I have just visited a specialist maker of roadside maintenance machines that sells through dealers. It wants a twin-arm hydraulic hedge and tree trimmer that stands on the bed of a light truck. Road crews now drive a verge twice, once for the hedge and once for the overhanging trees. They want to do both in one slow pass. Expect 100 machines a year.

**Truck.** It belongs to the customer and has no power take-off. The flat bed is 2.1 m wide, 0.8 m above the road, and may be drilled. The base may take 3.4 m of its length. Road height is limited to 4.0 m, and the machine may weigh 3,000 kg. It goes on and off with a yard crane.

**Trees.** Reach 4 m from the truck's centreline. Trim an upright face 2 m from the centreline up to 6 m above the bed. Also cut flat tops and the undersides of crowns. Take branches of 120 mm, in a band at least 1.3 m wide.

**Hedges.** Trim upright sides from bed level to 1.8 m above it, at least 0.9 m per pass.

**Heads.** Dealers will offer other heads later. The main arm is rated for 240 kg and the auxiliary arm for 128 kg.

**Work.** Eight hours on one filling, outdoors in rain, dust and leaves, on cross slopes up to 5°. One operator controls everything from a safe distance. The cutters must stand still within 5 s of a stop. Following traffic needs a clear warning. Electrics are 24 V. Dealers' fitters must manage service with ordinary tools and catalogue spares.

**Cost.** Works cost should stay near EUR 32,000.

**Shop.** The maker cuts, folds, welds, machines, paints and assembles. Nearby suppliers offer castings, forgings, gears, heat treatment, plastics, rubber, electronics and hydraulics.

**Design reasoning**

**What one slow pass asks for**

The main arm's worst case is a 240 kg head at full level reach. With its centre 4.55 m from the shoulder, the head gives 240 × 9.81 × 4.55 = 10.7 kN m. The booms add an estimated 6.5 kN m, so the shoulder must hold about 17 kN m.

**1. Engine, pumps and both arms turn together**

The truck gives no power, so the machine carries a 37 kW diesel. On the fixed skid, it would need a swivel for three pressure feeds and a 92 L/min return. On the turning deck no oil crosses the slew, and the engine, 640 mm behind the axis, offsets a small part of the arms' moment. The price is tail swing: the deck's rear corner sweeps 1,293 mm. The warning frame (1,490 mm from the axis) and the boom rest (1,360 mm) stand outside that.

**2. A telescope in the outer boom**

The inner boom is 1,005 mm long. The outer boom is 2,154 mm to the wrist and extends by 1,000 mm. A fixed boom of the extended length would put the wrist only about 320 mm above the bed when stowed, with no room below it for a head whose blades lie 841 mm beyond the wrist pin.

- The sliding tube is 130 × 100 × 6 in S355. At full stroke the mouth carries about 6.8 kN m, and 6.8 × 10⁶ / 90,500 mm³ = 75 MPa.
- The pads are then 295 mm apart. The mouth pad takes about 27 kN on 76 × 60 mm, the flat of the tube between its rounded corners, or about 6 MPa, which suits acetal.
- Shims set 0.5 mm of play a side, because rolled tube is bowed.

**3. Cylinders sized across their travel, at 18 MPa**

| Joint | Bore and force | Lever | Gives | Needs, about |
|---|---|---|---|---|
| Shoulder, 42° | 80 mm, 90 kN | 349 mm | 31.6 kN m | 17 kN m |
| Shoulder, 122° | 80 mm, 90 kN | 185 mm | 16.8 kN m | 11 kN m |
| Elbow, -42°, boom level | 90 mm, 114 kN | 194 mm | 22 kN m | 13 kN m |
| Elbow, -22° | 90 mm, 114 kN | 119 mm | 13.6 kN m | 12 kN m |

The last row is the tight one. Both rods are 40 mm. Treated as a plain 40 mm bar over the lift cylinder's full 1,142 mm, Euler's load is 196 kN, against 104 kN at the holding valve's setting. The eyes nearly fill their forks (138 in 140 mm), so the pins work mainly in shear.

**4. The wrist folds through links**

Upright faces, tops and undersides need the head to point out, down and up. A cylinder pinned straight to the wrist reaches dead centre before 180°. Two pairs of links give 210°. The cylinder pulls 41.6 kN, and its 255 mm stroke over 3.67 rad is a mean lever of 70 mm, or 2.9 kN m. Near the ends of travel the lever falls to about 55 mm, which leaves 2.3 kN m. The head needs about 1.6 kN m.

**5. A round saw head that turns**

A straight row of blades covers its full width only when square to the truck's path, and slewing spoils that. Three 500 mm blades on a turning carrier, 500 mm from its axis, sweep a ring 1,500 mm across, whichever way the arm is slewed. Neighbouring blades leave 366 mm between them, so the carrier turns at 10 r/min to sweep the gaps. It needs a slewing ring and a three-way rotary union, which cost more than a fixed bar. The blades stand 153 mm beyond the carrier, enough for a 120 mm branch.

**6. A short boom for the hedge**

The auxiliary boom pivots at the deck's edge, 1,697 mm from its head's hinge. Two rotors 500 mm apart, with knives reaching 245 mm, would span 990 mm in an upright hood, but leave a strip of about 10 mm between their circles. So the hood is bolted on 20° askew: across the pass the rotors are 500 × cos 20° = 470 mm apart, 20 mm under twice 245 mm, and span 0.96 m. The knives swing back when they strike. The lift cylinder has a 63 mm bore, like the wrist and fold cylinders, so all three share pistons, glands and seals. With the boom lowest it gives 56 kN × 227 mm = 12.7 kN m, against about 3.3 kN m.

**7. One spindle cartridge, five times**

Saws and rotors use the same housing, bearing pair and 11 cm³ motor, so a dealer stocks one cartridge. Each motor gives 28 N m at full pressure. Each head has its own 14 cm³ pump, which at 2,300 r/min drives the motors at 2,930 r/min, within the blades' 3,800 r/min. The motors of a head run in series: they share the pressure, and one alone in the cut gets all of it. All three pumps at full pressure need about 28 kW before losses.

**8. Slew by an enclosed worm drive**

A bought 80:1 drive with a 500 mm raceway is rated at 7 kN m. On a 5° slope the stretched arm asks for 17 × sin 5° = 1.5 kN m. The worm locks itself, so no slew brake is needed. A geared switch stops it half a turn each way. No encoder tells where the arms point, so a third cam in that switch opens a contact while they point at the cab. The controller then starts no saw or knife, and if they are running it holds the slew until they have been off for 5 s. A broken wire reads as the cab. Cabs and beds differ, so the fitter sets this cam on each truck, at short and at full reach, with the cutters still.

**9. Control and stopping**

The operator uses a radio handset. Holding valves sit on the cylinders. A stop drops two relays in series, and a spring closes a brake valve in each cutter return, so the motors pump against 18 MPa instead of coasting.

**10. Lines and lamps**

- Nine steel tubes run along the inner boom and seven along the outer. An energy chain follows the telescope.
- Arrows and strobes stand on the fixed frame. A sealed four-way slip ring feeds them, so no cable winds up, and they stay lit after a stop.

**11. Plate and tube instead of castings**

At 100 machines a year and this cost, patterns and dies would be spread over few parts. Laser-cut plate and sawn tube need only jigs. S355 goes into the plates and tubes that the arms load most; S235 serves for most of the skid, the deck beams, the saw carrier and the tanks.

**Making**

- Skid, frame and deck beams: rectangular tube, sawn, jig-drilled and welded.
- Inner and auxiliary booms, column sides and brackets: laser-cut plate, mostly S355. Outer boom and sliding tube: sawn S355 tube with laser-cut cheeks. Pin holes are reamed in line after welding, which moves the cheeks.
- Slewing seats: milled flat to 0.1 mm after welding, round a centring pilot.
- Rocker links: 42CrMo4 plate, laser-cut and welded hot.
- Housing, tanks and control box: laser-cut and folded sheet; the louvred service panel is punched.
- Cylinders: honed drawn tube, chromed C45 rods, turned ductile-iron pistons and glands.
- Pins: turned 42CrMo4. The six flag-held pins of shoulder, elbow and their cylinders are also induction-hardened and ground.
- Spindles: turned 42CrMo4; each bearing spacer is ground to its own housing.
- Rotor discs: laser-cut, rim milled true. Knives: laser-cut, cranked, hardened and ground.
- Wear pads: milled acetal.
- Bought: engine, pump, valves, slewing drive and ring, cutter motors, telescope cylinder, blades, radio, slip ring and chain.

**Assembly and service**

1. Weld skid, pedestal, warning frame and boom rest; add the lamps.
2. Screw the slewing drive under the deck, lower both on the pedestal and bolt down.
3. Fit the slip ring from below, then the column.
4. Pin on the inner boom and lift cylinder.
5. Mount tanks, valves, control box and engine; lower the housing over the engine.
6. Add outer boom, elbow cylinder, wrist and saw head, then the auxiliary arm.
7. Crane the machine on by four lugs and clamp it with four M16 U-bolts.

The drive's twelve housing screws are reached through four holes in the pedestal, four at a time, slewing 30° between. The cooler grille comes off for cleaning.

**Check against the brief**

- One slow pass: each head has its own pump, so both can cut at once; a 1.8 m hedge takes a second pass. Whether one operator can steer both heads is to be tested.
- Base: met; 1.88 m wide over the U-bolts, 3.01 m long with lamps.
- Road height: met; about 3.0 m over the hose loop plus 0.8 m of truck.
- Mass: met; 2,580 kg, and under 2,800 kg even if 190 kg of oil and fuel came on top.
- Yard crane: the four lugs lie evenly about the stowed centre of gravity and are meant for a spreader beam; their strength has to be worked out.
- Reach: met; 4.66 m.
- Upright face at 2 m: met at the top, 6.7 m above the bed; missed lower down, where the blades come no lower than 3.4 m. From about 2.75 m out they cover the face without that gap, and 2.9 m leaves the driver 0.15 m to stray. Closing it at 2 m would take new boom lengths, so I ask the buyer: may such faces have a pass of their own, 2.9 m out?
- Tops and undersides: met; with the outer boom level the head turns 125° down and 85° up, and raising the boom 5° levels an underside cut.
- Tree band: the turning carrier sweeps 1.5 m; the truck speed at which it leaves no strip uncut is to be tested. Branches of 120 mm: they fit; cutting rate to be tested.
- Hedge: height met, from 55 mm below the bed to 2.04 m above it, with the truck up to 0.4 m closer for the upper pass. Each pass spans 0.96 m with the hood askew; whether a strip still shows between the rotors is to be tested.
- 240 kg head: to be tested; the nearly straight elbow has only about a tenth in hand.
- 128 kg head: to be tested; the lift cylinder has torque to spare.
- Later heads: the main arm takes them on three pins and five quick couplers, the auxiliary arm on two pins, two quick couplings and a screwed drain; a dealer has yet to try the exchange.
- Eight hours: met; about 100 L usable above the fuel pick-up, at 11 L/h full load, lasts 9 h.
- Slope: slew torque met; the truck's stability at full reach is to be tested.
- Stop in 5 s: estimated 4 s for saws and 3 s for rotors; to be tested.
- Weather and leaves: to be tested.
- 24 V: met; two batteries in series feed everything.
- Traffic warning: two arrows and two strobe bars are fitted; how far they show in sunlight is to be tested.
- Remote control: by radio; how far thrown wood flies, and so where the operator may stand, has to be worked out.
- Catalogue spares and ordinary tools: met for bearings, seals, motors and valves; knives, wear pads, booms, pins and cylinder parts come from the maker, who must list them in a spares catalogue.
- Cost: not costed; parts and hours must be priced against the EUR 32,000 before release. Welded plate, shared cartridges and cylinder parts, and the absence of an oil swivel at the slew serve it.

Weak spots, all still open:

- With the saws on, the stowed machine needs about 4.4 m of bed, and with the head travelling separately still about 3.7 m; the brief gives the base 3.4 m. I ask the buyer how long the beds are. If they are shorter, the boom rest must move and the arm fold tighter.
- The tail swings about 0.25 m past the bed's side and can strike people or traffic. The rear corners of deck and housing must be cut back to 1,050 mm from the axis, half the bed's width; new places for batteries and oil cooler have to be worked out.
- Neither arm has a breakaway, and no joint has an encoder. The driver must creep and the operator steers by eye. Each arm must get a breakaway that swings back from a trunk or pole; its trip load has to be worked out, and its mass eats into the elbow's tenth.

The model that follows has neither the cut-back tail nor the breakaways. I won't release it before both are in, the buyer has agreed to the pass at 2.9 m and the stowed length is settled.

design.py (build123d, millimetres) builds the pieces and their assembly, and ends with product, the parts list, where each made piece names the folder of its shop programs. Its other words: bodies: what moves as one, the first standing still; joins: how the copies of a body hold; joints: a tree, each at 0 in the pose drawn; stops: copies that meet at the end of a range; loops: pins that close a linkage; couples: gears, screws, belts and cables; cables: drawn only; order: each copy with the way it comes from, and how far; show: about six seconds of the product at work; stands: false if it is held, hung or bolted down; mounted: what a wall, door or bench holds; part_of: the larger machine; yearly: how many are made in a year; spec: the ratings, loads, sizes and flows of such a product; drives: what moves each axis; tools: tool points with their payload. Part 1 of 7:

FILE: design.py
"""Truck-bed twin-arm hydraulic hedge and tree trimmer, with the three-blade branch saw and the short hedge head."""

from collections import defaultdict, namedtuple
from contextlib import contextmanager
from functools import cache
from math import acos, asin, atan2, cos, degrees, dist, hypot, radians, sin, tan

from build123d import *


Round = namedtuple("Round", "x y r")  # an outline wraps round this circle
Series = namedtuple("Series", "bore od rod neck eye flat pin bush face floor spigot saddle nose thread")
Ram = namedtuple("Ram", "series closed stroke stop base_eye rod_eye valve_at valve_turn port_turn")

SLEW, SHOULDER, ELBOW, WRIST, CARRIER = -22, 87, -110, 4, 153
AUX_LIFT, AUX_FOLD = 66.5, 13.5
SLEW_RANGE, SHOULDER_RANGE, ELBOW_RANGE, WRIST_RANGE = (-180, 180), (42, 122), (-110, -22), (-125, 85)
AUX_LIFT_RANGE, AUX_FOLD_RANGE, STROKE = (-5, 70), (-37, 28), 1000

# ---- Fits and holes
RUN, PRESS = 0.05, 0.04  # off a running shaft, on a pressed bush
CLEAR = {3: 3.4, 5: 5.5, 6: 6.6, 8: 9, 10: 11, 12: 13.5, 16: 17.5}
PITCH = {3: 0.5, 5: 0.8, 6: 1, 8: 1.25, 10: 1.5, 12: 1.75, 16: 2}
DOWEL_D, DOWEL_L, DOWEL_OFF, BUSH_FLANGE = 6, 16, 7, 2  # spring pin, and how far it stands from a pivot pin's shank; thrust flange of a bush
VENT, BEND = 6.5, 1.5  # vent of a closed tube; inside bend radius in thicknesses
SAE_A_PILOT, SAE_A_BOLTS, SAE_B_PILOT, SAE_B_BOLTS = 82.55, 106.4, 101.6, 146  # SAE J744 two-bolt flanges

# ---- Skid, warning frame and boom rest
SKID_W, SKID_REAR, SKID_FRONT = 1850, -1540, 1440
RAIL_W, RAIL_H, RAIL_T, BRACE_W = 80, 100, 5, 50
CROSS_Y, DIAGONAL_IN, DIAGONAL_OUT = 340, 400, 780
STUB_Y, STUB_H, SQUARE, SQUARE_T = 1320, 150, 80, 4
U_BOLT_Y, U_BOLT_D = 1050, 16
STOWED_CENTRE, LUG_SPAN, LUG_OFF, LUG_R, LUG_HOLE = 250, 1400, 55, 35, 24  # the crane's lugs lie evenly about the stowed centre of gravity
FRAME_H, FRAME_MID, FRAME_TUBE, FRAME_DEPTH, FRAME_T = 1700, 1210, 100, 50, 3
ARROW_TAIL, ARROW_TIP, ARROW_Z, ARROW_SCREWS = 335, 935, 1665, (380, 720)
LAMP_BAR_X, LAMP_BAR_L, LAMP_BAR_FEET = 522, 425, 150
REST_X, REST_H, REST_BRACE_X, REST_BRACE_ANGLE, REST_EAR_H = 215, 1575, 715, 58, 125
REST_BAR_D, REST_GAP, REST_CONE_D, REST_CONE_L = 40, 104, 88, 23

# ---- Slew
SEAT_W, SEAT_T, PEDESTAL_D, PEDESTAL_T, PEDESTAL_H = 760, 15, 406.4, 12.7, 61
SLEW_Z, SLEW_H, FLANGE_T, FLANGE_D = 198, 70, 22, 590
TURNTABLE_D, HOUSING_BORE, PILOT_H, PILOT_PLAY, JIG_CIRCLE = 540, 400, 3, 0.2, 330
RING_BOLTS, RING_CIRCLE, HOUSING_BOLTS, HOUSING_CIRCLE = 16, 550, 12, 450
SLEW_SCREW_Z, SLEW_SCREW_BORE, KEY_HOLE_D = 23, 26, 28  # the housing's screws go in from below
RACE_D, BALL_D, BALL_Z, GEAR_D, WORM_X, WORM_Z, WORM_HALF, SLEW_RATIO = 500, 22, 32, 592, -322, 35, 230, 80
LIMIT_STUB, LIMIT_KEY, LIMIT_L, LIMIT_SCREWS = 12, 4, 85, [(-30, 0), (30, 0)]
SLIP_D, SLIP_SHAFT, SLIP_SPIGOT, SLIP_PLAY, SLIP_FLANGE_D, SLIP_FLANGE_T, SLIP_CIRCLE = 70, 30, 50, 0.5, 135, 8, 110  # the lamps' slip ring
SEAT_HOLE_D, TORQUE_ARM_R, TORQUE_ARM_W, TORQUE_ARM_T, NOTCH_R, NOTCH_W = 200, 115, 20, 10, 120, 21
LEAD_D, LEAD_TURN, LEAD_GLAND, OUTLET_D, OUTLET_L, OUTLET_Z = 10, 225, 20, 20, 8, 185  # the lamp lead leaves the pedestal between two gussets, clear of the key holes
LEAD_CLAMP_W, LEAD_CLAMP_H, LEAD_CLAMP_SCREW, CLAMP_BASE_T, CLAMP_NUT_D, CLAMP_NUT_H = 30, 28, 11, 3, 12, 6.5  # DIN 3015-1, group 1
BIGHT_X, BIGHT_Z, SPINE_CLAMP_X, DECK_CLAMP_X, SEAT_CLAMP_R, DIAGONAL_CLAMPS, POST_CLAMPS = -466, 175, -560, -440, 430, (200, 550, 900), (350, 1050)

# ---- Turret: x toward the arms
DECK_Z, DECK_T, BEAM_W, BEAM_H, BEAM_T = 360, 10, 40, 60, 4
DECK_REAR, DECK_FRONT, DECK_NEAR, DECK_FAR, WING_REAR, WING_NEAR = -1055, 435, -495, 755, -330, -730
SPINE_Y, FOOT_T, FOOT_BOLTS = 108, 20, (-20, 80, 180, 280, 370)
SLEW_HOSE_HOLE, COLUMN_DRAIN = (-190, 560), (150, 0)
COLUMN_ROLL, COLUMN_GAP, COLUMN_WEB_T = 50, 15, 8  # the front web rolls under, and ends above the foot
SHOULDER_PIN, LIFT_BASE, COLUMN_PAD = (-82, 1990), (320, 1230), (68, 1630)
FORK, PLATE = 70, 12  # half the gap of the column and of the elbow; plate of cheeks and forks
FLAG_R, FLAG_ARM, FLAG_T, FLAG_SPIGOT = 30, 44, 8, 24
CASE_REAR, CASE_FRONT, CASE_NEAR, CASE_FAR, CASE_TOP, CASE_T, CASE_RETURN = -1050, -225, -490, 750, 1600, 2, 60
WINDOW = (-945, -385, 660, 1330)
CASE_TABS, CASE_BOLTS_Z = (-735, -510, -345), (382, 426)
PANEL_SCREWS_Z, ROOF_BAND = (440, 800, 1160, 1500), 70
ROOF_EYES = [(x, y) for x in (-950, -330) for y in (-365, 440)]
LOUVRE_W, LOUVRE_H, LOUVRE_PITCH = 24, 10, 36
STACK, TAIL_PIPE, TAIL_D, TAIL_T = (-587, -170), (-815, -100), 60, 3
STACK_D, STACK_TOP, STUB_Z, HOSE_CUFF, TAIL_PLAY = 76, 1450, (1565, 1650), 30, 30  # the engine rocks 20 mm at the roof
GUARD_SLOT, GUARD_WIRE = 8, 3  # ISO 13857: such a slot stands 20 or more from the blades
CRANK_X, CRANK_Z, MOUNT_X, MOUNT_Y, MOUNT_H, BEARER_H, BEARER_T, PUMP_Y = -640, 720, 250, (-170, 230), 45, 100, 6, 400
COOLER, COOLER_BOLTS, FAN_MOTOR_D = (-590, 1280), (300, 180), 120
GRILLE, GRILLE_SCREWS = (265, 235), [(x, z) for x in (-240, 240) for z in (-256, 256)]  # half the opening
BATTERY, BATTERY_SIZE, BATTERY_POST, ISOLATOR = (-900, 545), (197, 165, 170), (70, 55), (-515, 700, 700)
EARTH_BOLT = (-990, 340)
TANK_REAR, TANK_FRONT, TANK_W, TANK_T, TANK_FLOOR = -120, 385, 410, 4, 8
FUEL_Y, FUEL_TOP, OIL_Y, OIL_TOP = -360, 955, 487, 922
FUEL_GAUGE_Y, OIL_GAUGE_Y, GAUGE_Z, GAUGE_SPAN = -445, 600, 680, 381
TANK_BOLTS = [(x, y) for x in (TANK_REAR - 18, TANK_FRONT + 18) for y in (-170, 0, 170)]
SOCKET_THREAD, SUCTION_THREAD, SOCKET_WALL, SOCKET_H = 33, 60, 8.5, 16  # DIN 3852-1 ports M33 x 2 and M60 x 2, sealed on their flat face
DRAIN_X, BAFFLE_X, HAND_HOLE, HAND_HOLE_D, HAND_RING_T, HAND_GASKET_T, HAND_COVER_T = 300, 25, (205, 640), 180, 12, 1.5, 5
FUEL_SOCKETS = (275, -515, SOCKET_THREAD), (20, -515, SOCKET_THREAD)
OIL_SOCKETS = (300, 630, SOCKET_THREAD), (110, 620, SOCKET_THREAD), (-60, 630, SUCTION_THREAD)
BOX_X, BOX_Y, BOX_Z, BOX_L, BOX_W, BOX_H, BOX_T = 140, -290, 1075, 390, 320, 322, 3
BOX_BOLT_X, STAND_BOLT_X, BOX_BOLT_Y, BOX_FLANGE_EDGE, STAND_RAIL_T = 208, 230, 95, 12, 10
BOX_GLANDS, GLAND_Z, STOP_BUTTON = (-100, -50, 0, 50, 100), 70, (140, 170)
BOARD_L, BOARD_W, BOARD_R, BOARD_T, BOARD_Y, STANDOFF_H = 240, 140, 3, 1.6, 33, 10
BOARD_HOLES = [(x, y) for x in (-114, 0, 114) for y in (-64, 64)]
TERMINALS = {"supply": (-97, -62), "returns": (-75, -63), "stop": (-30, -63), "lamps": (25, -63), "receiver": (52, -63), "switches": (88, -63), "bank": (-50, 63), "others": (55, 63)}
STAND_Y, STAND_W, STAND_TOP, CUTTER_VALVE_Y, CUTTER_VALVE_Z, CUTTER_BOLTS = 425, 290, 1270, 390, (1035, 1192), (25, 39)
BANK_X, BANK_Y, BANK_SECTIONS, BANK_PITCH, BANK_RAIL = 90, 420, 8, 40, 20

# ---- Inner boom: x from the shoulder pin to the elbow pin
INNER_L, INNER_HALF, INNER_T, INNER_BACK, INNER_BELLY, INNER_TAPER = 1005, 56, 8, 62, -90, 865
LIFT_EYE, ELBOW_BASE, BOSS_D, BOSS_BORE, MAIN_PIN = (237, -264), (349, -209), 75, 48, 40
LINE_D, LINE_T, LINE_BEND, FITTING_L = 14, 1.5, 28, 55
LINE_PITCH, LINE_STAGGER = 34, 40  # neighbouring unions stand so far apart, across and along, for the spanner
INNER_LINE_X, INNER_CLAMPS, INNER_CLAMP_SCREWS = (165, 745), (240, 635), LINE_PITCH / 2
INNER_LINES = [(k * LINE_PITCH, 90 + row * LINE_PITCH) for row in (0, 1) for k in range(-2, 3) if k or not row]
INNER_STAGGER = [LINE_STAGGER * k for k in (0, 1, 0, 1, 0, 1, 0, 0, 1)]
ELBOW_CLIP, INNER_PAD, DOUBLER_T = (245, -10), (510, -12), 5

# ---- Outer boom and sliding tube: x from the elbow pin
BOOM_Z, OUTER_H, OUTER_W, OUTER_T, OUTER_REAR, OUTER_MOUTH = 200, 170, 140, 6, 105, 1580
ELBOW_EYE, TELESCOPE_BASE, TELESCOPE_EYE = (347, 61), (150, BOOM_Z), (1640, BOOM_Z)
SLIDER_H, SLIDER_W, SLIDER_T, SLIDER_REAR, SLIDER_END = 130, 100, 6, 195, 1850
PAD_X, PAD_L, PAD_W, PAD_SCREWS, COLLAR_T, SHIM_T, PAD_PLAY = 1550, 60, 100, 38, 8, 1.5, 0.5  # the shims are picked to give this play a side, for the bow of rolled tube
MOUTH_RIB_X = 1500
SEAM_W, SEAM_H = 16, 2  # groove of a tail pad, for the seam inside the outer tube
TAIL_PAD_X, TAIL_PAD_L, TAIL_PAD_SCREWS, TAIL_PAD_WEB = 255, 110, [(x, y) for x in (-35, 35) for y in (-25, 25)], 4.5
OUTER_LINE_X, OUTER_CLAMPS, OUTER_CLAMP_SCREWS = (590, 1245), (787, 1245), 38
OUTER_LINES = [(-128, 257, 1310, -43, 349), (-128, 219, 1365, -9, 349), (-128, 181, 1420, 25, 349), (-128, 143, 1480, 59, 349),
               (-94, 219, 1335, -9, 315), (-94, 181, 1390, 25, 315), (-94, 143, 1450, 59, 315)]  # y and z along the side, x of the riser, y and z on top
OUTER_STAGGER, CHAIN_LANES = [LINE_STAGGER * k for k in (0, 1, 0, 1, 0, 1, 0)], (-31, -9, 13, 35, -9, 13, 35)
TRAY_X, TRAY_W, TRAY_H, TRAY_T = (250, 1160), 152, 120, 2.5
TRAY_SCREWS = [(x, y) for x in (480, 800, 1145) for y in (-45, 45)]
CHAIN_PITCH, CHAIN_H, CHAIN_W, CHAIN_R, CHAIN_TURN_X, CHAIN_END, CHAIN_SPLIT, CHAIN_ANCHOR = 80, 60, 140, 146, 280, (1490, 525), 364, 1110
WRIST_BASE, ROCKER_PIN, WRIST_PIN, NOSE_T, POST_T, SHELF_X, SHELF_T = (1643, 429), (2086, 130), (2154, 152), 10, 20, (1440, 1606), 8
SHELF_BOLTS, NOSE_GUSSETS = [(y, z) for y in (-30, 30) for z in (360, 450)], (155, 235)
ROCKER_L, ROCKER_T, ROCKER_HUB_D, ROCKER_THROAT, ROCKER_BACK = 157, 15, 40, (72, 58, 42), (75, 145, 70)  # throat and back: corner and radius
COUPLER_L, COUPLER_HUB_D, COUPLER_BACK, LINK_R, KNEE_HALF, WRIST_BOSS_D = 126, 48, (62, -74, 70), 26, 49, 56

# ---- Wrist block and head adapter: x from the wrist pin
BLOCK_HALF, CRANK_PIN, LATCH_PIN, STAY_PIN = 88, (68, 29), (204, 193), (228, 125)
HEAD_PINS, LATCH_EYE, LATCH_SPACER_D = ((361, 115), (339, -92)), (300, 190), 44
BLOCK_BULKHEAD_X = 190
ADAPTER_HALF, ADAPTER_FACE, ADAPTER_T, HEAD_Z = 113, 460, 17, 60
COUPLER_X, FAR_COUPLERS, COUPLER_THREAD, COUPLER_OFF = 406, (-25, 25, 75), 22, 38
COUPLER_Y, COUPLER_STUD, COUPLER_TAIL, DUST_CAPS = ADAPTER_HALF + PLATE + COUPLER_OFF, 38, 190, ((275, -262), (320, -215), (385, -220), (425, -298))
NECK_D, NECK_CIRCLE, NECK_INNER_CIRCLE, NECK_BOLTS, RING_TEETH, PINION_TEETH, NECK_MODULE = 320, 290, 222, 8, 70, 19, 3
PINION_OFF = (RING_TEETH - PINION_TEETH) * NECK_MODULE / 2
NECK_RACE, NECK_RECESS, NECK_BALL_Z = 127, 2, 40
NECK_PLUG_D, NECK_PLUG_TURN, NECK_NIPPLE_TURN = 30, 180, 225
STUD_L, STUD_HEXAGON, TUBE_SEAT, NUT_GRIP, TUBE_NUT_L, ELBOW_AXIS, ELBOW_STUD, U_BEND = 12, 8, 8, 10, 20.5, 27, 30, 30  # fittings ISO 8434-1, 14S
MOTOR_PORTS, UNION_PORTS = (25, -25), ((34, -8), (-34, -8), (0, 15))
NEAR_COUPLERS = tuple(HEAD_Z - PINION_OFF + off for off in MOTOR_PORTS)
UNION_D, UNION_FLOAT, UNION_HEAD, UNION_LOBE, UNION_SCREWS, UNION_ARM, UNION_ARM_TURN = 90, 4, 32, 16, [(-62, 8), (62, 8)], 62, 60

# ---- Saw carrier: z along the head's axis, from the wrist pin
CARRIER_BACK, CARRIER_FRONT, BACK_T, FRONT_T, WALL_T, COVER_T = 543, 790, 12, 10, 6, 3
WALL_SCREW = (45, 745)  # from the valley, and along the axis
SAW_R, SAW_D, SAW_T, SAW_TEETH, SAW_BORE = 500, 500, 3.2, 100, 30
LOBE_TIP, LOBE_TIP_HALF, VALLEY_R, CHAMFER_R, CHAMFER_Z, BULKHEAD_Z, BULKHEAD_R = 595, 105, 150, 480, 675, 735, 400
ROUND_COVER_D, ROUND_COVER_SCREWS, LOBE_COVER_SCREWS = 620, [(240, -40), (240, 40)], [(x, y) for x in (230, 375) for y in (-70, 70)]

# ---- Cutter spindle: z from the seat of its flange toward the cutter
SPINDLE_FLANGE_D, SPINDLE_FLANGE_T, SPINDLE_BODY_D, SPINDLE_BODY_L, SPINDLE_CIRCLE = 144, 20, 84, 76, 122
BEARING_BORE, BEARING_D, BEARING_W, BEARING_Z, SEAL_D, SEAL_SHAFT = 30, 62, 16, (6, 50), 68, 40  # 7206
CUTTER_Z, CUTTER_CIRCLE, CLAMP_D, CLAMP_T, MOTOR_SHAFT, KEY_W, KEY_DEPTH = 94, 64, 120, 14, 16, 5, 2.3
CUTTER_FLANGE_D, CUTTER_PILOT_L, SAW_COLLAR_T = SPINDLE_BODY_D - 2, 20, 12  # the flange passes the seat, so that a cartridge goes in whole
SAW_LAND, SAW_RELIEF = 10, 0.5  # collar and clamp grip the blade at their rims only
CLAMP_CENTRE = 16

# ---- Auxiliary arm: x along its boom, from the pivot
AUX_Y, AUX_PIVOT, AUX_BASE, AUX_HALF, AUX_INNER_HALF, AUX_T, AUX_PLATE = -660, (-246, 444), (336, 417), 50, 39, 6, 10
AUX_EYE, FOLD_BASE, AUX_HINGE, FOLD_EYE = (126, 195), (1530, 305), (1692, 126), (150, 60)
HEAD_INNER_HALF = 38.5  # the welded head brackets have end play between the boom's tips, and on the cylinder's eye
AUX_BOX_X, AUX_TOP, AUX_BOTTOM, AUX_CLIPS = (250, 1480), (352, 335), (212, 215), (620, 1380)
AUX_COUPLER_L, AUX_COUPLER_D, AUX_COUPLER_OFF, FERRULE_D, AUX_DUST_CAPS = 170, 30, 17, 21, ((1075, 372), (1150, 390))
HOOD_X, HOOD_L, HOOD_W, HOOD_D, HOOD_T, HOOD_END_T, HOOD_LIP, SEAT_PLATE_T = 192, 1040, 190, 94, 10, 8, 55, 20
HOOD_DRAIN_D, HOOD_DRAINS = 14, (-62, 62)
HOOD_SKEW = 20  # so that the circles of the knives overlap across the pass
SADDLE_L, SADDLE_T, SADDLE_BOLTS = 250, 10, [(s * 66, s * z) for s in (-1, 1) for z in (10, 85)]  # clear of the brackets, which cross the saddle aslant
ROTOR_Z, HUB_D, HUB_L, DISC_D, DISC_T, KNIFE_R, KNIFE_L, KNIFE_T, KNIFE_W, KNIFE_CRANK = 250, 88, 66, 300, 20, 120, 125, 5, 44, 32
KNIFE_SPIGOT, KNIFE_SPIGOT_L = 18, 12

# ---- Cylinders
BIG = Series(bore=80, od=92, rod=40, neck=24, eye=60, flat=24, pin=30, bush=36, face=15, floor=56, spigot=12, saddle=18.5, nose=12, thread=84)
WIDE = BIG._replace(bore=90, od=102, thread=94)
SMALL = Series(bore=63, od=73, rod=32, neck=20, eye=50, flat=20, pin=25, bush=30, face=12, floor=38, spigot=8, saddle=15.5, nose=10, thread=66)
ROOT_FACE, GROOVE_BEVEL = 1, 35  # V groove ISO 9692-1 between cap and barrel, welded full
PISTON_L, PISTON_PILOT, GLAND_L, GLAND_FLANGE, GLAND_THREAD, PORT_STEP = 36, 8, 32, 8, 15, 3
PORT_OFF, PORT_D, PORT_NECK, PORT_FLAT, PORT_H, PORT_AXIS, PORT_BORE = (9, 2), 32, 21, 11, 29, 18, 6.5
VALVE_L, VALVE_H, VALVE_PAD_W, VALVE_PAD_T, VALVE_SCREWS = 90, 32, 30, 10, 30
LIFT_RAM = Ram(BIG, closed=724, stroke=418, stop=110, base_eye=138, rod_eye=110, valve_at=295, valve_turn=-90, port_turn=0)
ELBOW_RAM = Ram(WIDE, closed=610, stroke=400, stop=0, base_eye=110, rod_eye=138, valve_at=275, valve_turn=-90, port_turn=0)
WRIST_RAM = Ram(SMALL, closed=404, stroke=255, stop=0, base_eye=98, rod_eye=42, valve_at=160, valve_turn=180, port_turn=0)
AUX_RAM = Ram(SMALL, closed=487, stroke=266, stop=30, base_eye=76, rod_eye=98, valve_at=165, valve_turn=0, port_turn=0)
FOLD_RAM = Ram(SMALL, closed=272, stroke=116, stop=0, base_eye=98, rod_eye=76, valve_at=120, valve_turn=0, port_turn=180)

S235, S355, DC01, C45, CRMO = "mild steel S235", "structural steel S355", "steel DC01", "steel C45", "alloy steel 42CrMo4"
RED, BLACK, WHITE, ZINC = "#c8121c paint", "#1c1e22 paint", "white paint", "zinc steel"


# ======== Shapes that many pieces share ========

def polar(r, angle):
    return r * cos(radians(angle)), r * sin(radians(angle))


def circle_of(d, count, first=0.0):
    return [polar(d / 2, first + 360 * k / count) for k in range(count)]


def turn(point, angle, about=(0, 0)):
    c, s = polar(1, angle)
    return about[0] + point[0] * c - point[1] * s, about[1] + point[0] * s + point[1] * c


def heading(a, b):
    return degrees(atan2(b[1] - a[1], b[0] - a[0]))


def outline(*nodes):
    """A flat face, anticlockwise through corners (x, y), filleted corners (x, y, r) and round ends Round(x, y, r)."""
    runs, edges, arcs = [], [], {}
    for a, b in zip(nodes, nodes[1:] + nodes[:1]):
        ra, rb = (n.r if isinstance(n, Round) else 0 for n in (a, b))
        angle = heading(a, b) + degrees(asin((ra - rb) / dist(a[:2], b[:2])))
        out = Vector(*polar(1, angle - 90))
        runs.append([Vector(*a[:2]) + out * ra, Vector(*b[:2]) + out * rb, Vector(*polar(1, angle))])
    for k, node in enumerate(nodes):
        before, after = runs[k - 1], runs[k]
        if len(node) == 3 and not isinstance(node, Round):
            back = node[2] * tan(radians(before[2].get_angle(after[2])) / 2)
            before[1], after[0] = before[1] - before[2] * back, after[0] + after[2] * back
        if len(node) == 3:
            arcs[k] = Edge.make_tangent_arc(before[1], before[2], after[0])
    for k, (a, b, _) in enumerate(runs):
        edges += ([arcs[k]] if k in arcs else []) + ([Edge.make_line(a, b)] if (b - a).length > 1e-6 else [])
    return Face(Wire(edges))


def oblong(x0, x1, y0, y1, r=0):
    return outline(*[(x, y, r) if r else (x, y) for x, y in ((x0, y0), (x1, y0), (x1, y1), (x0, y1))])


def disc(d, x=0, y=0):
    return Face(Wire.make_circle(d / 2, Plane((x, y, 0))))


def holes(d, spots):
    return [(x, y, d) for x, y in spots]


DOWEL_TURNS = {"wrist base": 90, "telescope eye": 270, "rocker": 90, "knee": 110, "wrist": 330, "crank": 20, "latch": 270, "stay": 180,
               "aux base": 270, "aux": 90, "aux eye": 180, "fold base": 240, "aux hinge": 135, "fold eye": 250}


def dowelled(at, d, name):
    """A pin's hole, and that of the spring pin that keeps it from turning."""
    return [(*at, d), (*turn((d / 2 + DOWEL_OFF, 0), DOWEL_TURNS[name], at), DOWEL_D)]


def strip(path, t, r=None):
    """Section of a folded sheet: path is one face of it, and the metal lies to its left."""
    r = BEND * t if r is None else r
    ways = [heading(a, b) for a, b in zip(path, path[1:])]
    near, far = [], []
    for point, a, b in zip(path, ways[:1] + ways, ways + ways[-1:]):
        bend = (b - a + 180) % 360 - 180
        other = turn((0, t / cos(radians(bend / 2))), a + bend / 2, point)
        near.append((*point, r + t * (bend > 0)) if bend else point)
        far.append((*other, r + t * (bend < 0)) if bend else other)
    return outline(*near, *far[::-1])


def plate(shape, t, drilled=(), windows=()):
    """A flat plate on z = 0, with holes (x, y, d) and windows."""
    with BuildPart() as part:
        with BuildSketch():
            add(shape)
            for window in windows:
                add(window, mode=Mode.SUBTRACT)
            for x, y, d in drilled:
                with Locations((x, y)):
                    Circle(d / 2, mode=Mode.SUBTRACT)
        extrude(amount=t)
    return part.part


def prism(shape, low, high, plane=Plane.XY, mode=Mode.ADD):
    """A face on that plane, extruded from low to high along the plane's normal."""
    extrude(plane.offset(low) * shape, amount=high - low, dir=plane.z_dir, mode=mode)


def block(x0, x1, y0, y1, z0, z1, r=0, mode=Mode.ADD):
    prism(oblong(x0, x1, y0, y1, r), z0, z1, mode=mode)


def boss(at, along, d, length, mode=Mode.ADD):
    with Locations(Plane(at, z_dir=along)):
        Cylinder(d / 2, length, align=(Align.CENTER, Align.CENTER, Align.MIN), mode=mode)


def drill(at, along, d, depth):
    boss(at, along, d, depth, Mode.SUBTRACT)


def blind(at, along, d, depth):
    """A drilled hole that ends in the drill's point."""
    revolve(Plane(at, z_dir=along) * (Plane.XZ * outline((0, 0), (d / 2, 0), (d / 2, depth), (0, depth + 0.3 * d))), Axis(at, along), mode=Mode.SUBTRACT)


def tapped(at, along, d, depth, pitch=None):
    """A blind thread, with its core hole three pitches deeper."""
    pitch = pitch or PITCH[d]
    drill(at, along, d, depth)
    blind(at, along, round(d - pitch + 0.01, 1), depth + 3 * pitch)


def spun(*profile, mode=Mode.ADD):
    """A profile (r, z) revolved about z."""
    revolve(Plane.XZ * outline(*profile), Axis.Z, mode=mode)


def hexagon(across, low, high, plane=Plane.XY, mode=Mode.ADD):
    prism(outline(*circle_of(across / cos(radians(30)), 6)), low, high, plane, mode)


def ring(d, bore, length, edge=0.0, start=0.0):
    """A plain ring or sleeve along z, its edges broken."""
    r, b, end = d / 2, bore / 2, start + length
    with BuildPart() as part:
        if edge:
            spun((b, start + edge), (b + edge, start), (r - edge, start), (r, start + edge), (r, end - edge), (r - edge, end), (b + edge, end), (b, end - edge))
        else:
            spun((b, start), (r, start), (r, end), (b, end))
    return part.part


def box_tube(w, h, wall, length, mitres=(0, 0), drilled=()):
    """Rectangular tube along z from 0, w along x. Mitres lean along x; drilled: (at, along, d, depth)."""
    a, b = (tan(radians(m)) * w for m in mitres)
    with BuildPart() as part:
        with BuildSketch(Plane.XY.offset(-2 * w)):
            RectangleRounded(w, h, 2 * wall)
            RectangleRounded(w - 2 * wall, h - 2 * wall, wall, mode=Mode.SUBTRACT)
        extrude(amount=length + 4 * w)
        prism(outline((-w, -a), (w, a), (w, length + b), (-w, length - b)), -h, h, Plane.XZ, Mode.INTERSECT)
        for hole in drilled:
            drill(*hole)
    return part.part


def frame_tube(w, h, wall, length, mitres=(0, 0)):
    """A tube that is welded shut, with a vent in its underside."""
    return box_tube(w, h, wall, length, mitres, [((0, -h / 2, length / 2), (0, 1, 0), VENT, wall)])


def end_cap(w, h, wall):
    """Welded flush into the end of a tube."""
    x, y = w / 2 - wall - 0.05, h / 2 - wall - 0.05
    return plate(oblong(-x, x, -y, y, wall), 3)


def folded(path, t, low, high, drilled=(), r=None):
    """A sheet folded about z."""
    with BuildPart() as part:
        prism(strip(path, t, r), low, high)
        for hole in drilled:
            drill(*hole)
    return part.part


def louvres(plane, t, length, spots):
    """Louvres that stand out of a sheet whose outer face is that plane, open toward its -y."""
    x, y, h = length / 2, LOUVRE_W / 2, LOUVRE_H
    a, b, c, d, e, f = (-x, -y, 0), (x, -y, 0), (x, y, 0), (-x, y, 0), (h - x, -y, h), (x - h, -y, h)
    hood = Solid(Shell([Face(Wire.make_polygon(p)) for p in ([a, d, c, b], [a, b, f, e], [e, f, c, d], [a, e, d], [b, c, f])]))
    add([plane * Pos(*spot, 0) * hood for spot in spots])
    add([plane * Pos(*spot, -t) * hood for spot in spots], mode=Mode.SUBTRACT)


def bent_tube(points, d, wall, r):
    with BuildPart() as part:
        with BuildLine():
            FilletPolyline(*points, radius=r)
        with BuildSketch(Plane(points[0], z_dir=Vector(points[1]) - Vector(points[0]))):
            Circle(d / 2)
            if wall:
                Circle(d / 2 - wall, mode=Mode.SUBTRACT)
        sweep()
    return part.part


PIECES = {}
X, Y, Z, NX, NY, NZ = (1, 0, 0), (0, 1, 0), (0, 0, 1), (-1, 0, 0), (0, -1, 0), (0, 0, -1)


def listed(entry):
    def note(function):
        PIECES[function.__name__[5:].replace("_", " ").capitalize()] = entry(function.__name__[5:])
        return cache(function)
    return note


def made(material, finish, **more):
    return listed(lambda folder: {"folder": folder, "material": material, "finish": finish, **more})


def bought(what, finish=None, **more):
    return listed(lambda _: {"bought": what, **({"finish": finish} if finish else {}), **more})


def thread(d, start, along, length, male=False, pitch=None):
    return {"male": male, "d": d, "pitch": pitch or PITCH[d], "from": list(start), "to": list(Vector(start) + Vector(along) * length)}


# ======== Screws, nuts and small standard parts ========

SCREWS = {"Bolt": "ISO4017", "Cap screw": "ISO4762", "Button screw": "ISO7380"}
HEXAGONS = {6: (10, 4), 8: (13, 5.3), 10: (16, 6.4), 12: (18, 7.5), 16: (24, 10)}
CAP_HEADS = {3: (5.5, 2.5), 5: (8.5, 4), 6: (10, 5), 8: (13, 6), 10: (16, 8), 12: (18, 10), 16: (24, 14)}
BUTTON_HEADS = {5: (9.5, 2.75, 3), 6: (10.5, 3.3, 4), 8: (14, 4.4, 5)}


@cache
def make_screw(kind, d, length):
    with BuildPart() as part:
        boss((0, 0, 0), NZ, d, length)
        if kind == "Bolt":
            hexagon(HEXAGONS[d][0], 0, HEXAGONS[d][1])
        elif kind == "Cap screw":
            boss((0, 0, 0), Z, CAP_HEADS[d][0], d)
            hexagon(CAP_HEADS[d][1], 0.45 * d, d, mode=Mode.SUBTRACT)
        else:
            across, high, key = BUTTON_HEADS[d]
            spun((0, 0), (across / 2, 0), (across / 2, 0.15 * high), (0.42 * across, 0.6 * high), (0.26 * across, high), (0, high))
            hexagon(key, 0.35 * high, high, mode=Mode.SUBTRACT)
    return part.part


def nut(d, across, high, collar=0):
    with BuildPart() as part:
        hexagon(across, 0, high)
        if collar:
            boss((0, 0, high), Z, 0.9 * across, collar)
        drill((0, 0, 0), Z, d, high + collar)
    return part.part


def o_ring(bore, cord):
    with BuildPart() as part:
        Torus((bore + cord) / 2, cord / 2)
    return part.part


@bought("ISO7040 M12")
def make_lock_nut_m12():
    return nut(12, 18, 10.8, 3.6)


@bought("weld nut DIN 929 M10", "steel", material=S235, grams=10, threads=[thread(10, (0, 0, 0), Z, 8)])
def make_weld_nut_m10():
    return nut(10, 17, 8)


@bought("weld nut DIN 929 M8", "steel", material=S235, grams=5, threads=[thread(8, (0, 0, 0), Z, 6.5)])
def make_weld_nut_m8():
    return nut(8, 14, 6.5)


CLINCH_HOLE, RIVET_HOLE, RIVET_HEAD, WASHER_T, LARGE_WASHER_T = {5: 6.4, 6: 8.7}, 9, 1.5, 1.6, 3


def clinch_nut(d, body, high):
    with BuildPart() as part:
        spun((d / 2, -0.9), (CLINCH_HOLE[d] / 2, -0.9), (CLINCH_HOLE[d] / 2, 0), (body / 2, 0), (body / 2, high), (d / 2, high))
    return part.part


@bought("CLINCH M5")
def make_clinch_nut_m5():
    return clinch_nut(5, 8.7, 2)


@bought("CLINCH M6")
def make_clinch_nut_m6():
    return clinch_nut(6, 11, 4)


@bought("knurled blind rivet nut M6, flat head", ZINC, grams=4, threads=[thread(6, (0, 0, -6.5), NZ, 8)])
def make_rivet_nut():
    r = (RIVET_HOLE + PRESS) / 2
    with BuildPart() as part:
        spun((3, -14.5), (r, -14.5), (r, 0), (6.5, 0), (6.5, RIVET_HEAD), (3.5, RIVET_HEAD), (3.5, -6.5), (3, -6.5))
    return part.part


@bought("ISO7089 M6")
def make_washer():
    return ring(12, 6.4, WASHER_T)


@bought("large washer ISO 7093, M12", ZINC, grams=22)
def make_large_washer():
    return ring(37, 13, LARGE_WASHER_T)


@bought("NYLON M6")
def make_sealing_washer():
    return ring(12, 6.4, WASHER_T)


@bought("grease nipple DIN 71412 M10 x 1", ZINC, grams=7, threads=[thread(10, (0, 0, 0), NZ, 5.5, True, 1)])
def make_grease_nipple():
    with BuildPart() as part:
        spun((0, -5.5), (5, -5.5), (5, 3), (2.2, 6), (3.2, 8.5), (2, 11), (0, 11))
        hexagon(11, 0, 3)
    return part.part


LEAD_AXIS = CLAMP_BASE_T + LEAD_CLAMP_H / 2


@bought("weld plate DIN 3015-1, group 1, M6", "blackened steel", material=S235, grams=25, threads=[thread(6, (0, LEAD_CLAMP_SCREW, 0), Z, CLAMP_NUT_H)])
def make_clamp_base():
    """MAG-welded along two edges, and painted with its weldment."""
    with BuildPart() as part:
        block(-LEAD_CLAMP_W / 2, LEAD_CLAMP_W / 2, -10, LEAD_CLAMP_SCREW + 10, 0, CLAMP_BASE_T)
        boss((0, LEAD_CLAMP_SCREW, 0), Z, CLAMP_NUT_D, CLAMP_NUT_H)
        drill((0, LEAD_CLAMP_SCREW, 0), Z, 6, CLAMP_NUT_H)
    return part.part


@bought("cable clamp DIN 3015-1, group 1, 10 mm, with cover plate", "black plastic", grams=30)
def make_cable_clamp():
    """Its two halves grip the cable, which lies along x."""
    with BuildPart() as part:
        block(-LEAD_CLAMP_W / 2, LEAD_CLAMP_W / 2, -8.5, LEAD_CLAMP_SCREW + 8.5, CLAMP_BASE_T, CLAMP_BASE_T + LEAD_CLAMP_H, 2)
        drill((-LEAD_CLAMP_W / 2, 0, LEAD_AXIS), X, LEAD_D, LEAD_CLAMP_W)
        drill((0, LEAD_CLAMP_SCREW, 0), Z, CLAMP_NUT_D + 0.6, CLAMP_NUT_H + 0.5)
        drill((0, LEAD_CLAMP_SCREW, 0), Z, CLEAR[6], CLAMP_BASE_T + LEAD_CLAMP_H)
    return part.part


# ======== Skid, warning frame, boom rest and pedestal ========

RAIL_X, REST_Y = (SKID_W - RAIL_W) / 2, SKID_FRONT - RAIL_W / 2
REAR_BAY, FRONT_BAY = (-SKID_REAR - RAIL_W - CROSS_Y - RAIL_W / 2, SKID_FRONT - RAIL_W - CROSS_Y - RAIL_W / 2)
FRAME_Y, FRAME_SPAN = SKID_REAR + FRAME_DEPTH / 2, SKID_W - 2 * FRAME_TUBE
REST_BRACE_L = (REST_BRACE_X - REST_X - SQUARE / 2) / cos(radians(REST_BRACE_ANGLE))
REST_BEAM_L, DRAIN_HOLE = 2 * REST_X + SQUARE + 40, 24


def diagonal(bay):
    lean = degrees(atan2(DIAGONAL_OUT - DIAGONAL_IN, bay))
    return BRACE_W, RAIL_H, RAIL_T, hypot(DIAGONAL_OUT - DIAGONAL_IN, bay), (lean, lean)


@made(S235, BLACK)
def make_end_beam():
    return frame_tube(RAIL_W, RAIL_H, RAIL_T, SKID_W)


@made(S235, BLACK)
def make_rail_cap():
    return end_cap(RAIL_W, RAIL_H, RAIL_T)


@made(S235, BLACK)
def make_side_rail():
    return frame_tube(RAIL_W, RAIL_H, RAIL_T, SKID_FRONT - SKID_REAR - 2 * RAIL_W)


@made(S235, BLACK)
def make_cross_member():
    return frame_tube(RAIL_W, RAIL_H, RAIL_T, SKID_W - 2 * RAIL_W)


@made(S235, BLACK)
def make_seat_member():
    return frame_tube(RAIL_W, RAIL_H, RAIL_T, 2 * CROSS_Y - RAIL_W)


@made(S235, BLACK)
def make_rear_diagonal():
    return frame_tube(*diagonal(REAR_BAY))


@made(S235, BLACK)
def make_front_diagonal():
    return frame_tube(*diagonal(FRONT_BAY))


@made(S235, BLACK)
def make_rear_stringer():
    return frame_tube(BRACE_W, RAIL_H, RAIL_T, REAR_BAY)


@made(S235, BLACK)
def make_front_stringer():
    return frame_tube(BRACE_W, RAIL_H, RAIL_T, FRONT_BAY)


@made(S235, BLACK)
def make_corner_socket():
    return box_tube(SQUARE, SQUARE, SQUARE_T, STUB_H, drilled=[((0, SQUARE / 2, 12), NY, VENT, SQUARE_T)])  # drain hole


@made(S355, BLACK)
def make_lifting_lug():
    """Four of them take 3.25 t shackles from a spreader beam; each spans the rail's inner face from corner to corner."""
    return plate(outline((0, 2 * RAIL_T), Round(LUG_OFF, RAIL_H / 2, LUG_R), (0, RAIL_H - 2 * RAIL_T)), SEAT_T, [(LUG_OFF, RAIL_H / 2, LUG_HOLE)])


@bought("square U-bolt clamp M16 x 82", BLACK, grams=470, hosted=True)
def make_bed_clamp():
    x, top = (RAIL_W + U_BOLT_D) / 2 + 1, RAIL_H + U_BOLT_D / 2
    return bent_tube([(-x, 0, 0), (-x, 0, top), (x, 0, top), (x, 0, 0)], U_BOLT_D, 0, 2 * RAIL_T + U_BOLT_D / 2)


@made(S235, WHITE)
def make_warning_post():
    return frame_tube(FRAME_TUBE, FRAME_DEPTH, FRAME_T, FRAME_H - RAIL_H)


@made(S235, WHITE)
def make_post_cap():
    return end_cap(FRAME_TUBE, FRAME_DEPTH, FRAME_T)


@made(S235, WHITE)
def make_top_rail():
    high = ARROW_Z - FRAME_H + FRAME_TUBE / 2
    return box_tube(FRAME_DEPTH, FRAME_TUBE, FRAME_T, FRAME_SPAN, drilled=[((-FRAME_DEPTH / 2, high, FRAME_SPAN / 2 + s * x), X, RIVET_HOLE, FRAME_T) for s in (-1, 1) for x in ARROW_SCREWS])


@made(S235, WHITE)
def make_middle_rail():
    spots = [FRAME_SPAN / 2 + s * LAMP_BAR_X + k * LAMP_BAR_FEET for s in (-1, 1) for k in (-1, 1)]
    return box_tube(FRAME_DEPTH, FRAME_TUBE, FRAME_T, FRAME_SPAN, drilled=[((12, FRAME_TUBE / 2, z), NY, RIVET_HOLE, FRAME_T) for z in spots])


@bought("amber LED arrow lamp 24 V 10 W, 600 mm", "#ffb400 plastic", grams=1400)
def make_arrow_lamp():
    barb, shaft = [(ARROW_TIP - 138, 130, 8), (ARROW_TIP - 215, 130, 10), (ARROW_TIP - 240, 100, 10), (ARROW_TIP - 182, 43, 4)], (ARROW_TAIL, 43, 14)
    upper = [*barb, shaft]
    leds = [(x, y) for x in range(ARROW_TAIL + 25, ARROW_TIP - 170, 42) for y in (-22, 22)]
    leds += [(ARROW_TIP - back - 0.95 * y, s * y) for back in (45, 100) for y in (18, 48, 78, 105) for s in (-1, 1)]
    with BuildPart() as part:
        prism(outline((ARROW_TIP, 0, 6), *upper, *[(x, -y, r) for x, y, r in upper[::-1]]), 0, 22)
        with Locations(*[(x, y, 23.5) for x, y in leds]):
            Cone(10, 6, 3)
        for x in ARROW_SCREWS:
            drill((x, 0, 0), Z, CLEAR[6], 22)
            drill((x, 0, 12), Z, 12, 14)
            drill((x, 0, 0), Z, 14, RIVET_HEAD)
    return part.part


@bought("LED strobe bar 24 V 12 W, 425 mm", "#dfe3e8 plastic", grams=600)
def make_lamp_bar():
    with BuildPart() as part:
        block(-LAMP_BAR_L / 2, LAMP_BAR_L / 2, -25, 0, 6, 34, 5)
        for k in (-1, 0, 1):
            block(k * LAMP_BAR_L / 4 - 2, k * LAMP_BAR_L / 4 + 2, -25, -23, 6, 34, mode=Mode.SUBTRACT)
        for x in (-LAMP_BAR_FEET, LAMP_BAR_FEET):
            block(x - 15, x + 15, -15, 21, 0, 7)
            drill((x, 12, 0), Z, CLEAR[6], 7)
            drill((x, 12, 0), Z, 14, RIVET_HEAD)
    return part.part


@made(S235, BLACK)
def make_rest_post():
    return frame_tube(SQUARE, SQUARE, RAIL_T, REST_H - RAIL_H)


@made(S235, BLACK)
def make_rest_brace():
    return frame_tube(SQUARE, 60, SQUARE_T, REST_BRACE_L, (REST_BRACE_ANGLE - 90, REST_BRACE_ANGLE))


@made(S235, BLACK)
def make_rest_beam():
    return frame_tube(SQUARE, SQUARE, SQUARE_T, REST_BEAM_L)


@made(S235, BLACK)
def make_rest_cap():
    return end_cap(SQUARE, SQUARE, SQUARE_T)


@made(S355, BLACK)
def make_rest_ear():
    half = SQUARE / 2 - 2 * SQUARE_T
    return plate(outline((-half, 0), (half, 0), Round(0, REST_EAR_H, half)), SEAT_T, [(0, REST_EAR_H, REST_BAR_D + 0.4)])


@made(S355, BLACK)
def make_rest_bar():
    """The boom's hooks lie on it with the shoulder at 46 and the elbow at -98 degrees; 2 degrees more of lift draw their horns under it."""
    with BuildPart() as part:
        Cylinder(REST_BAR_D / 2, REST_GAP + 2 * (REST_CONE_L + SEAT_T + 5))
    return part.part


@made(S355, BLACK)
def make_rest_cone():
    """Two of them lead the hooks in, and then hold the slew."""
    b, r = REST_BAR_D / 2 + 0.2, REST_CONE_D / 2
    with BuildPart() as part:
        spun((b, 0), (b + 3, 0), (r, REST_CONE_L - 3), (r, REST_CONE_L), (b, REST_CONE_L))
    return part.part


RING_HOLES, HOUSING_HOLES = circle_of(RING_CIRCLE, RING_BOLTS, 180 / RING_BOLTS), circle_of(HOUSING_CIRCLE, HOUSING_BOLTS, 180 / HOUSING_BOLTS)
KEY_HOLES = circle_of(HOUSING_CIRCLE, 4)  # between the gussets: each 30 degrees of slew bring four more of the housing's screws over them, for the torque wrench


@made(S355, BLACK)
def make_seat_plate():
    """The slip ring goes in through its middle hole, and a notch there holds the torque arm."""
    half = SEAT_W / 2 - 15
    notch = Rot(0, 0, LEAD_TURN) * oblong(0, NOTCH_R, -NOTCH_W / 2, NOTCH_W / 2, SEAT_T / 2)
    return plate(oblong(-half, half, -half, half, 30), SEAT_T, [(0, 0, SEAT_HOLE_D), *holes(38, RING_HOLES), *holes(KEY_HOLE_D, KEY_HOLES)], [notch])


@made(S355, BLACK)
def make_pedestal_ring():
    with BuildPart() as part:
        spun((PEDESTAL_D / 2 - PEDESTAL_T, 0), (PEDESTAL_D / 2, 0), (PEDESTAL_D / 2, PEDESTAL_H), (PEDESTAL_D / 2 - PEDESTAL_T, PEDESTAL_H))
        drill((0, -PEDESTAL_D / 2 - 5, PEDESTAL_H / 2), Y, DRAIN_HOLE, 30)
        drill((0, 0, PEDESTAL_H / 2), (*polar(1, LEAD_TURN), 0), LEAD_GLAND, PEDESTAL_D)  # M20 x 1.5 to EN 60423, for the gland
    return part.part


JIG_HOLES, RING_PILOT = circle_of(JIG_CIRCLE, 4), RACE_D + 2


def slew_seat(d, bore, drilled, pilot):
    """Faced flat to 0.1 after welding, round a pilot that centres the ring."""
    with BuildPart() as part:
        spun((bore / 2, 0), (d / 2, 0), (d / 2, FLANGE_T), ((pilot - PILOT_PLAY) / 2, FLANGE_T), ((pilot - PILOT_PLAY) / 2, FLANGE_T + PILOT_H), (bore / 2, FLANGE_T + PILOT_H))
        for x, y, size in drilled + holes(CLEAR[8], JIG_HOLES):
            drill((x, y, 0), Z, size, FLANGE_T + PILOT_H)
    return part.part


@made(S355, BLACK)
def make_pedestal_flange():
    return slew_seat(FLANGE_D, JIG_CIRCLE - 30, holes(CLEAR[16], RING_HOLES) + holes(KEY_HOLE_D, KEY_HOLES), RING_PILOT)

@made(S355, BLACK)
def make_pedestal_gusset():
    r = PEDESTAL_D / 2
    return plate(outline((r + 12, 0), (340, 0), (340, 15), (285, PEDESTAL_H), (r + 12, PEDESTAL_H), (r, PEDESTAL_H - 12), (r, 12)), PLATE)


# ======== Slewing drive: the gear ring stands on the pedestal, the housing and its motor turn with the deck ========

SLEW_DRIVE = "enclosed slewing drive, worm reducer 80:1, raceway 500"
ORBITAL = "orbital hydraulic motor 160 cm3, 310 N m at 14 MPa, peak 380 N m, SAE A, end ports with studs M22 x 1.5"
MOTOR_EARS = [(-SAE_A_BOLTS / 2, 0), (SAE_A_BOLTS / 2, 0)]
WORM_D, ORBITAL_SHAFT, ORBITAL_L = 2 * (-WORM_X - GEAR_D / 2) - 1, 25, 145


def motor_flange():
    return outline(Round(0, -1, 46), Round(*MOTOR_EARS[1], 12), Round(0, 1, 46), Round(*MOTOR_EARS[0], 12))


def race(play=0.0):
    with Locations((0, 0, BALL_Z)):
        Torus(RACE_D / 2, BALL_D / 2 + play, mode=Mode.SUBTRACT)


def keyed(d, key, low, high, play=0.0, mode=Mode.ADD):
    """A shaft with its parallel key, or the bore that takes it."""
    boss((0, 0, low), Z, d + play, high - low, mode)
    block(0, d / 2 + 0.4 * key + play, -(key + play) / 2, (key + play) / 2, low, high, mode=mode)


@bought(SLEW_DRIVE, "blackened steel", grams=36000, threads=[thread(16, (x, y, 0), Z, 36) for x, y in RING_HOLES])
def make_slew_gear_ring():
    with BuildPart() as part:
        spun((RACE_D / 2 + 1, 1), (RACE_D / 2 + 2, 0), (GEAR_D / 2, 0), (GEAR_D / 2, SLEW_H - 9), (RACE_D / 2 + 1, SLEW_H - 9))
        race(0.3)
        for x, y in RING_HOLES:
            drill((x, y, 0), Z, 16, 36)
    return part.part


@bought(SLEW_DRIVE, "steel", grams=2600)
def make_slew_balls():
    with BuildPart() as part:
        spun((RACE_D / 2 - 0.6, BALL_Z - 6), (RACE_D / 2 + 0.6, BALL_Z - 6), (RACE_D / 2 + 0.6, BALL_Z + 6), (RACE_D / 2 - 0.6, BALL_Z + 6))
        with Locations((0, 0, BALL_Z)), PolarLocations(RACE_D / 2, 40):
            Sphere(BALL_D / 2, rotation=(90, 0, 0))
    return part.part


@bought(SLEW_DRIVE, BLACK, grams=62000, threads=[thread(10, (WORM_X + x, WORM_HALF, WORM_Z), NY, 20) for x, _ in MOTOR_EARS] + [thread(6, (WORM_X + x, -WORM_HALF, WORM_Z), Y, 12) for x, _ in LIMIT_SCREWS])
def make_slew_housing():
    b, r, skirt = HOUSING_BORE / 2, RACE_D / 2 - 1, GEAR_D / 2 + 2
    with BuildPart() as part:
        spun((b, 6), (r, 6), (r, SLEW_H - 7), (skirt, SLEW_H - 7), (skirt, 3), (skirt + 10, 3), (skirt + 10, SLEW_H - 6), (skirt + 4, SLEW_H), (b + 1, SLEW_H), (b, SLEW_H - 1))
        boss((WORM_X, -WORM_HALF, WORM_Z), Y, 80, 2 * WORM_HALF)
        prism(motor_flange(), -WORM_HALF, 24 - WORM_HALF, Plane.XZ.shift_origin((WORM_X, 0, WORM_Z)))
        spun((r, -20), (skirt, -20), (skirt, SLEW_H - 7), (r, SLEW_H - 7), mode=Mode.SUBTRACT)
        race(0.1)
        drill((WORM_X, 20 - WORM_HALF, WORM_Z), Y, WORM_D + 0.2, 2 * WORM_HALF)
        drill((WORM_X, WORM_HALF, WORM_Z), NY, SAE_A_PILOT, 7)
        for x, _ in MOTOR_EARS:
            drill((WORM_X + x, WORM_HALF, WORM_Z), NY, 10, 20)
        drill((WORM_X, -WORM_HALF, WORM_Z), Y, LIMIT_STUB + 0.2, 20)
        for x, _ in LIMIT_SCREWS:
            drill((WORM_X + x, -WORM_HALF, WORM_Z), Y, 6, 12)
        for x, y in HOUSING_HOLES:
            drill((x, y, 0), Z, CLEAR[16], SLEW_H)
            drill((x, y, 0), Z, SLEW_SCREW_BORE, SLEW_SCREW_Z)
    return part.part


@bought(SLEW_DRIVE, "steel", grams=6000)
def make_slew_worm():
    """Along z from the motor's flange; its thread is not drawn."""
    r, end = WORM_D / 2, 2 * WORM_HALF - 20.2
    with BuildPart() as part:
        spun((0, 7.2), (r, 7.2), (r, 70), (17, 80), (17, WORM_HALF - 60), (r, WORM_HALF - 50), (r, WORM_HALF + 50), (17, WORM_HALF + 60), (17, end - 50), (r, end - 40), (r, end), (0, end))
        keyed(ORBITAL_SHAFT, 8, 7, 52, 0.05, Mode.SUBTRACT)
        boss((0, 0, end), Z, LIMIT_STUB, 25)
        keyed(LIMIT_STUB, LIMIT_KEY, 2 * WORM_HALF + 4, 2 * WORM_HALF + 20)
    return part.part


SLEW_LIMIT = "geared rotary limit switch 1:100, three cams, 3 NC, 24 V 3 A, IP67"


@bought(SLEW_LIMIT, "black plastic", grams=450)
def make_slew_limit():
    """Counts the turns of the worm; two cams open their contacts at the ends of the slew's range, and the third while the arms point at the cab."""
    with BuildPart() as part:
        boss((0, 0, 0), Z, 78, 8)
        block(-22, 22, -32, 32, 8, LIMIT_L, 6)
        drill((0, 0, 0), Z, 18, 3)
        drill((0, 0, 3), Z, 24.1, 24.2)
        for x, y in LIMIT_SCREWS:
            drill((x, y, 0), Z, CLEAR[6], 8)
    return part.part


@bought(SLEW_LIMIT, "steel", grams=60)
def make_slew_limit_shaft():
    with BuildPart() as part:
        boss((0, 0, 3.1), Z, 24, 24)
        keyed(LIMIT_STUB, LIMIT_KEY, 3, 22, 0.05, Mode.SUBTRACT)
    return part.part


SLIP_RING = "enclosed slip ring, 4 ways, 24 V 10 A, IP67, on ball bearings, with flanged rotor, torque arm and two 4 x 1.5 mm2 leads"
SLIP_HOLES = circle_of(SLIP_CIRCLE, 4, 22.5)
SLIP_LOW, SLIP_SEAT, SLIP_TOP = RAIL_H + (SEAT_T - TORQUE_ARM_T) / 2, SLEW_Z + SLEW_H - PILOT_H, SLEW_Z + SLEW_H + FLANGE_T


def slip_shaft(play=0.0, mode=Mode.ADD):
    """The rotor's shaft with its pack of rings, or the room that they turn in."""
    low, high = SLIP_LOW + 2 * TORQUE_ARM_T, SLIP_SEAT - SLIP_FLANGE_T
    boss((0, 0, low), Z, SLIP_SHAFT + play, high - low, mode)
    boss((0, 0, low - play), Z, SLIP_SHAFT + 10 + play, (high - low) / 2 + 2 * play, mode)


@bought(SLIP_RING, "stainless steel", grams=1400)
def make_slip_ring_rotor():
    """Its spigot centres it in the turntable, and its lead leaves at the top, between the deck's spines."""
    r, flange, under = SLIP_SPIGOT / 2, SLIP_FLANGE_D / 2, SLIP_SEAT - SLIP_FLANGE_T
    with BuildPart() as part:
        spun((0, under), (flange, under), (flange, SLIP_SEAT), (r, SLIP_SEAT), (r, SLIP_TOP - 1), (r - 1, SLIP_TOP), (0, SLIP_TOP))
        boss((0, 0, SLIP_TOP), Z, OUTLET_D, OUTLET_L)
        slip_shaft()
        for x, y in SLIP_HOLES:
            drill((x, y, under), Z, CLEAR[8], SLIP_FLANGE_T)
    return part.part


@bought(SLIP_RING, BLACK, grams=900)
def make_slip_ring_stator():
    """It rides on the rotor alone; its arm, along x, floats in the seat plate's notch and keeps it from turning."""
    with BuildPart() as part:
        boss((0, 0, SLIP_LOW), Z, SLIP_D, SLIP_SEAT - SLIP_FLANGE_T - SLIP_LOW - 2)
        block(0, TORQUE_ARM_R, -TORQUE_ARM_W / 2, TORQUE_ARM_W / 2, SLIP_LOW, SLIP_LOW + TORQUE_ARM_T, 4)
        boss((0, 0, OUTLET_Z), X, OUTLET_D, SLIP_D / 2 + OUTLET_L)
        slip_shaft(0.1, Mode.SUBTRACT)
    return part.part


def tube_stud(at, along):
    """The threaded end of a fitting, from its hexagon at that point, with the seat for a tube."""
    tip = Vector(at) + Vector(along) * (STUD_HEXAGON + STUD_L)
    hexagon(27, 0, STUD_HEXAGON, Plane(at, z_dir=along))
    boss(tip, -Vector(along), COUPLER_THREAD, STUD_L)
    drill(tip, -Vector(along), LINE_D, TUBE_SEAT)
    drill(tip, -Vector(along), LINE_D - 4, STUD_L)


def stud_thread(at, along):
    return thread(COUPLER_THREAD, Vector(at) + Vector(along) * STUD_HEXAGON, along, STUD_L, True, 1.5)


@bought(ORBITAL, BLACK, grams=5800, threads=[stud_thread((0, y, -ORBITAL_L), NZ) for y in MOTOR_PORTS])
def make_orbital_motor():
    with BuildPart() as part:
        prism(motor_flange(), -14, 0)
        boss((0, 0, 0), Z, SAE_A_PILOT - RUN, 6)
        block(-42, 42, -44, 44, -ORBITAL_L + 45, -14, 16)
        boss((0, 0, -ORBITAL_L), Z, 88, 45)
        for y in MOTOR_PORTS:
            tube_stud((0, y, -ORBITAL_L), NZ)
        drill((0, 0, 6), NZ, ORBITAL_SHAFT + 0.1, 30)
        drill((0, 0, -24), NZ, 44.1, 60.2)
        for x, y in MOTOR_EARS:
            drill((x, y, 0), NZ, CLEAR[10], 14)
    return part.part


@bought(ORBITAL, "steel", grams=900, threads=[thread(8, (0, 0, 50), NZ, 18)])
def make_orbital_shaft():
    with BuildPart() as part:
        boss((0, 0, -24.1), NZ, 44, 60)
        boss((0, 0, -25), Z, ORBITAL_SHAFT, 40)
        keyed(ORBITAL_SHAFT, 8, 12, 50)
        drill((0, 0, 50), NZ, 8, 18)
    return part.part


# ======== Deck and column ========

EDGE = 10  # the deck stands so far over its beams
UNDER_Z = DECK_Z - DECK_T - BEAM_H
BEARER_Y = (MOUNT_Y[0] - 90, MOUNT_Y[1] + 90)
STRAP_W, STRAP_T, STRAP_BOLT, BATTERY_PLAY = 40, 3, BATTERY_SIZE[0] / 2 + 24, 0.5


def deck_beam(length):
    return frame_tube(BEAM_W, BEAM_H, BEAM_T, length)


@made(S235, RED)
def make_deck_plate():
    shape = outline((DECK_REAR, DECK_NEAR, 10), (WING_REAR, DECK_NEAR, 20), (WING_REAR, WING_NEAR, 10), (DECK_FRONT, WING_NEAR, 10), (DECK_FRONT, DECK_FAR, 10), (DECK_REAR, DECK_FAR, 10))
    drilled = [(*SLEW_HOSE_HOLE, 50), (*COLUMN_DRAIN, 50)]
    drilled += [(x, s * SPINE_Y, CLEAR[16]) for x in FOOT_BOLTS for s in (-1, 1)]
    drilled += [(x, y + middle, 8) for x, y in TANK_BOLTS for middle in (FUEL_Y, OIL_Y)]
    drilled += [(DRAIN_X, middle, 70) for middle in (FUEL_Y, OIL_Y)]
    drilled += [(BATTERY[0] + s * STRAP_BOLT, BATTERY[1], 8) for s in (-1, 1)] + [(*EARTH_BOLT, 8)]
    return plate(shape, DECK_T, drilled)


@made(S235, RED)
def make_deck_front_beam():
    return deck_beam(DECK_FAR - WING_NEAR - 2 * EDGE)
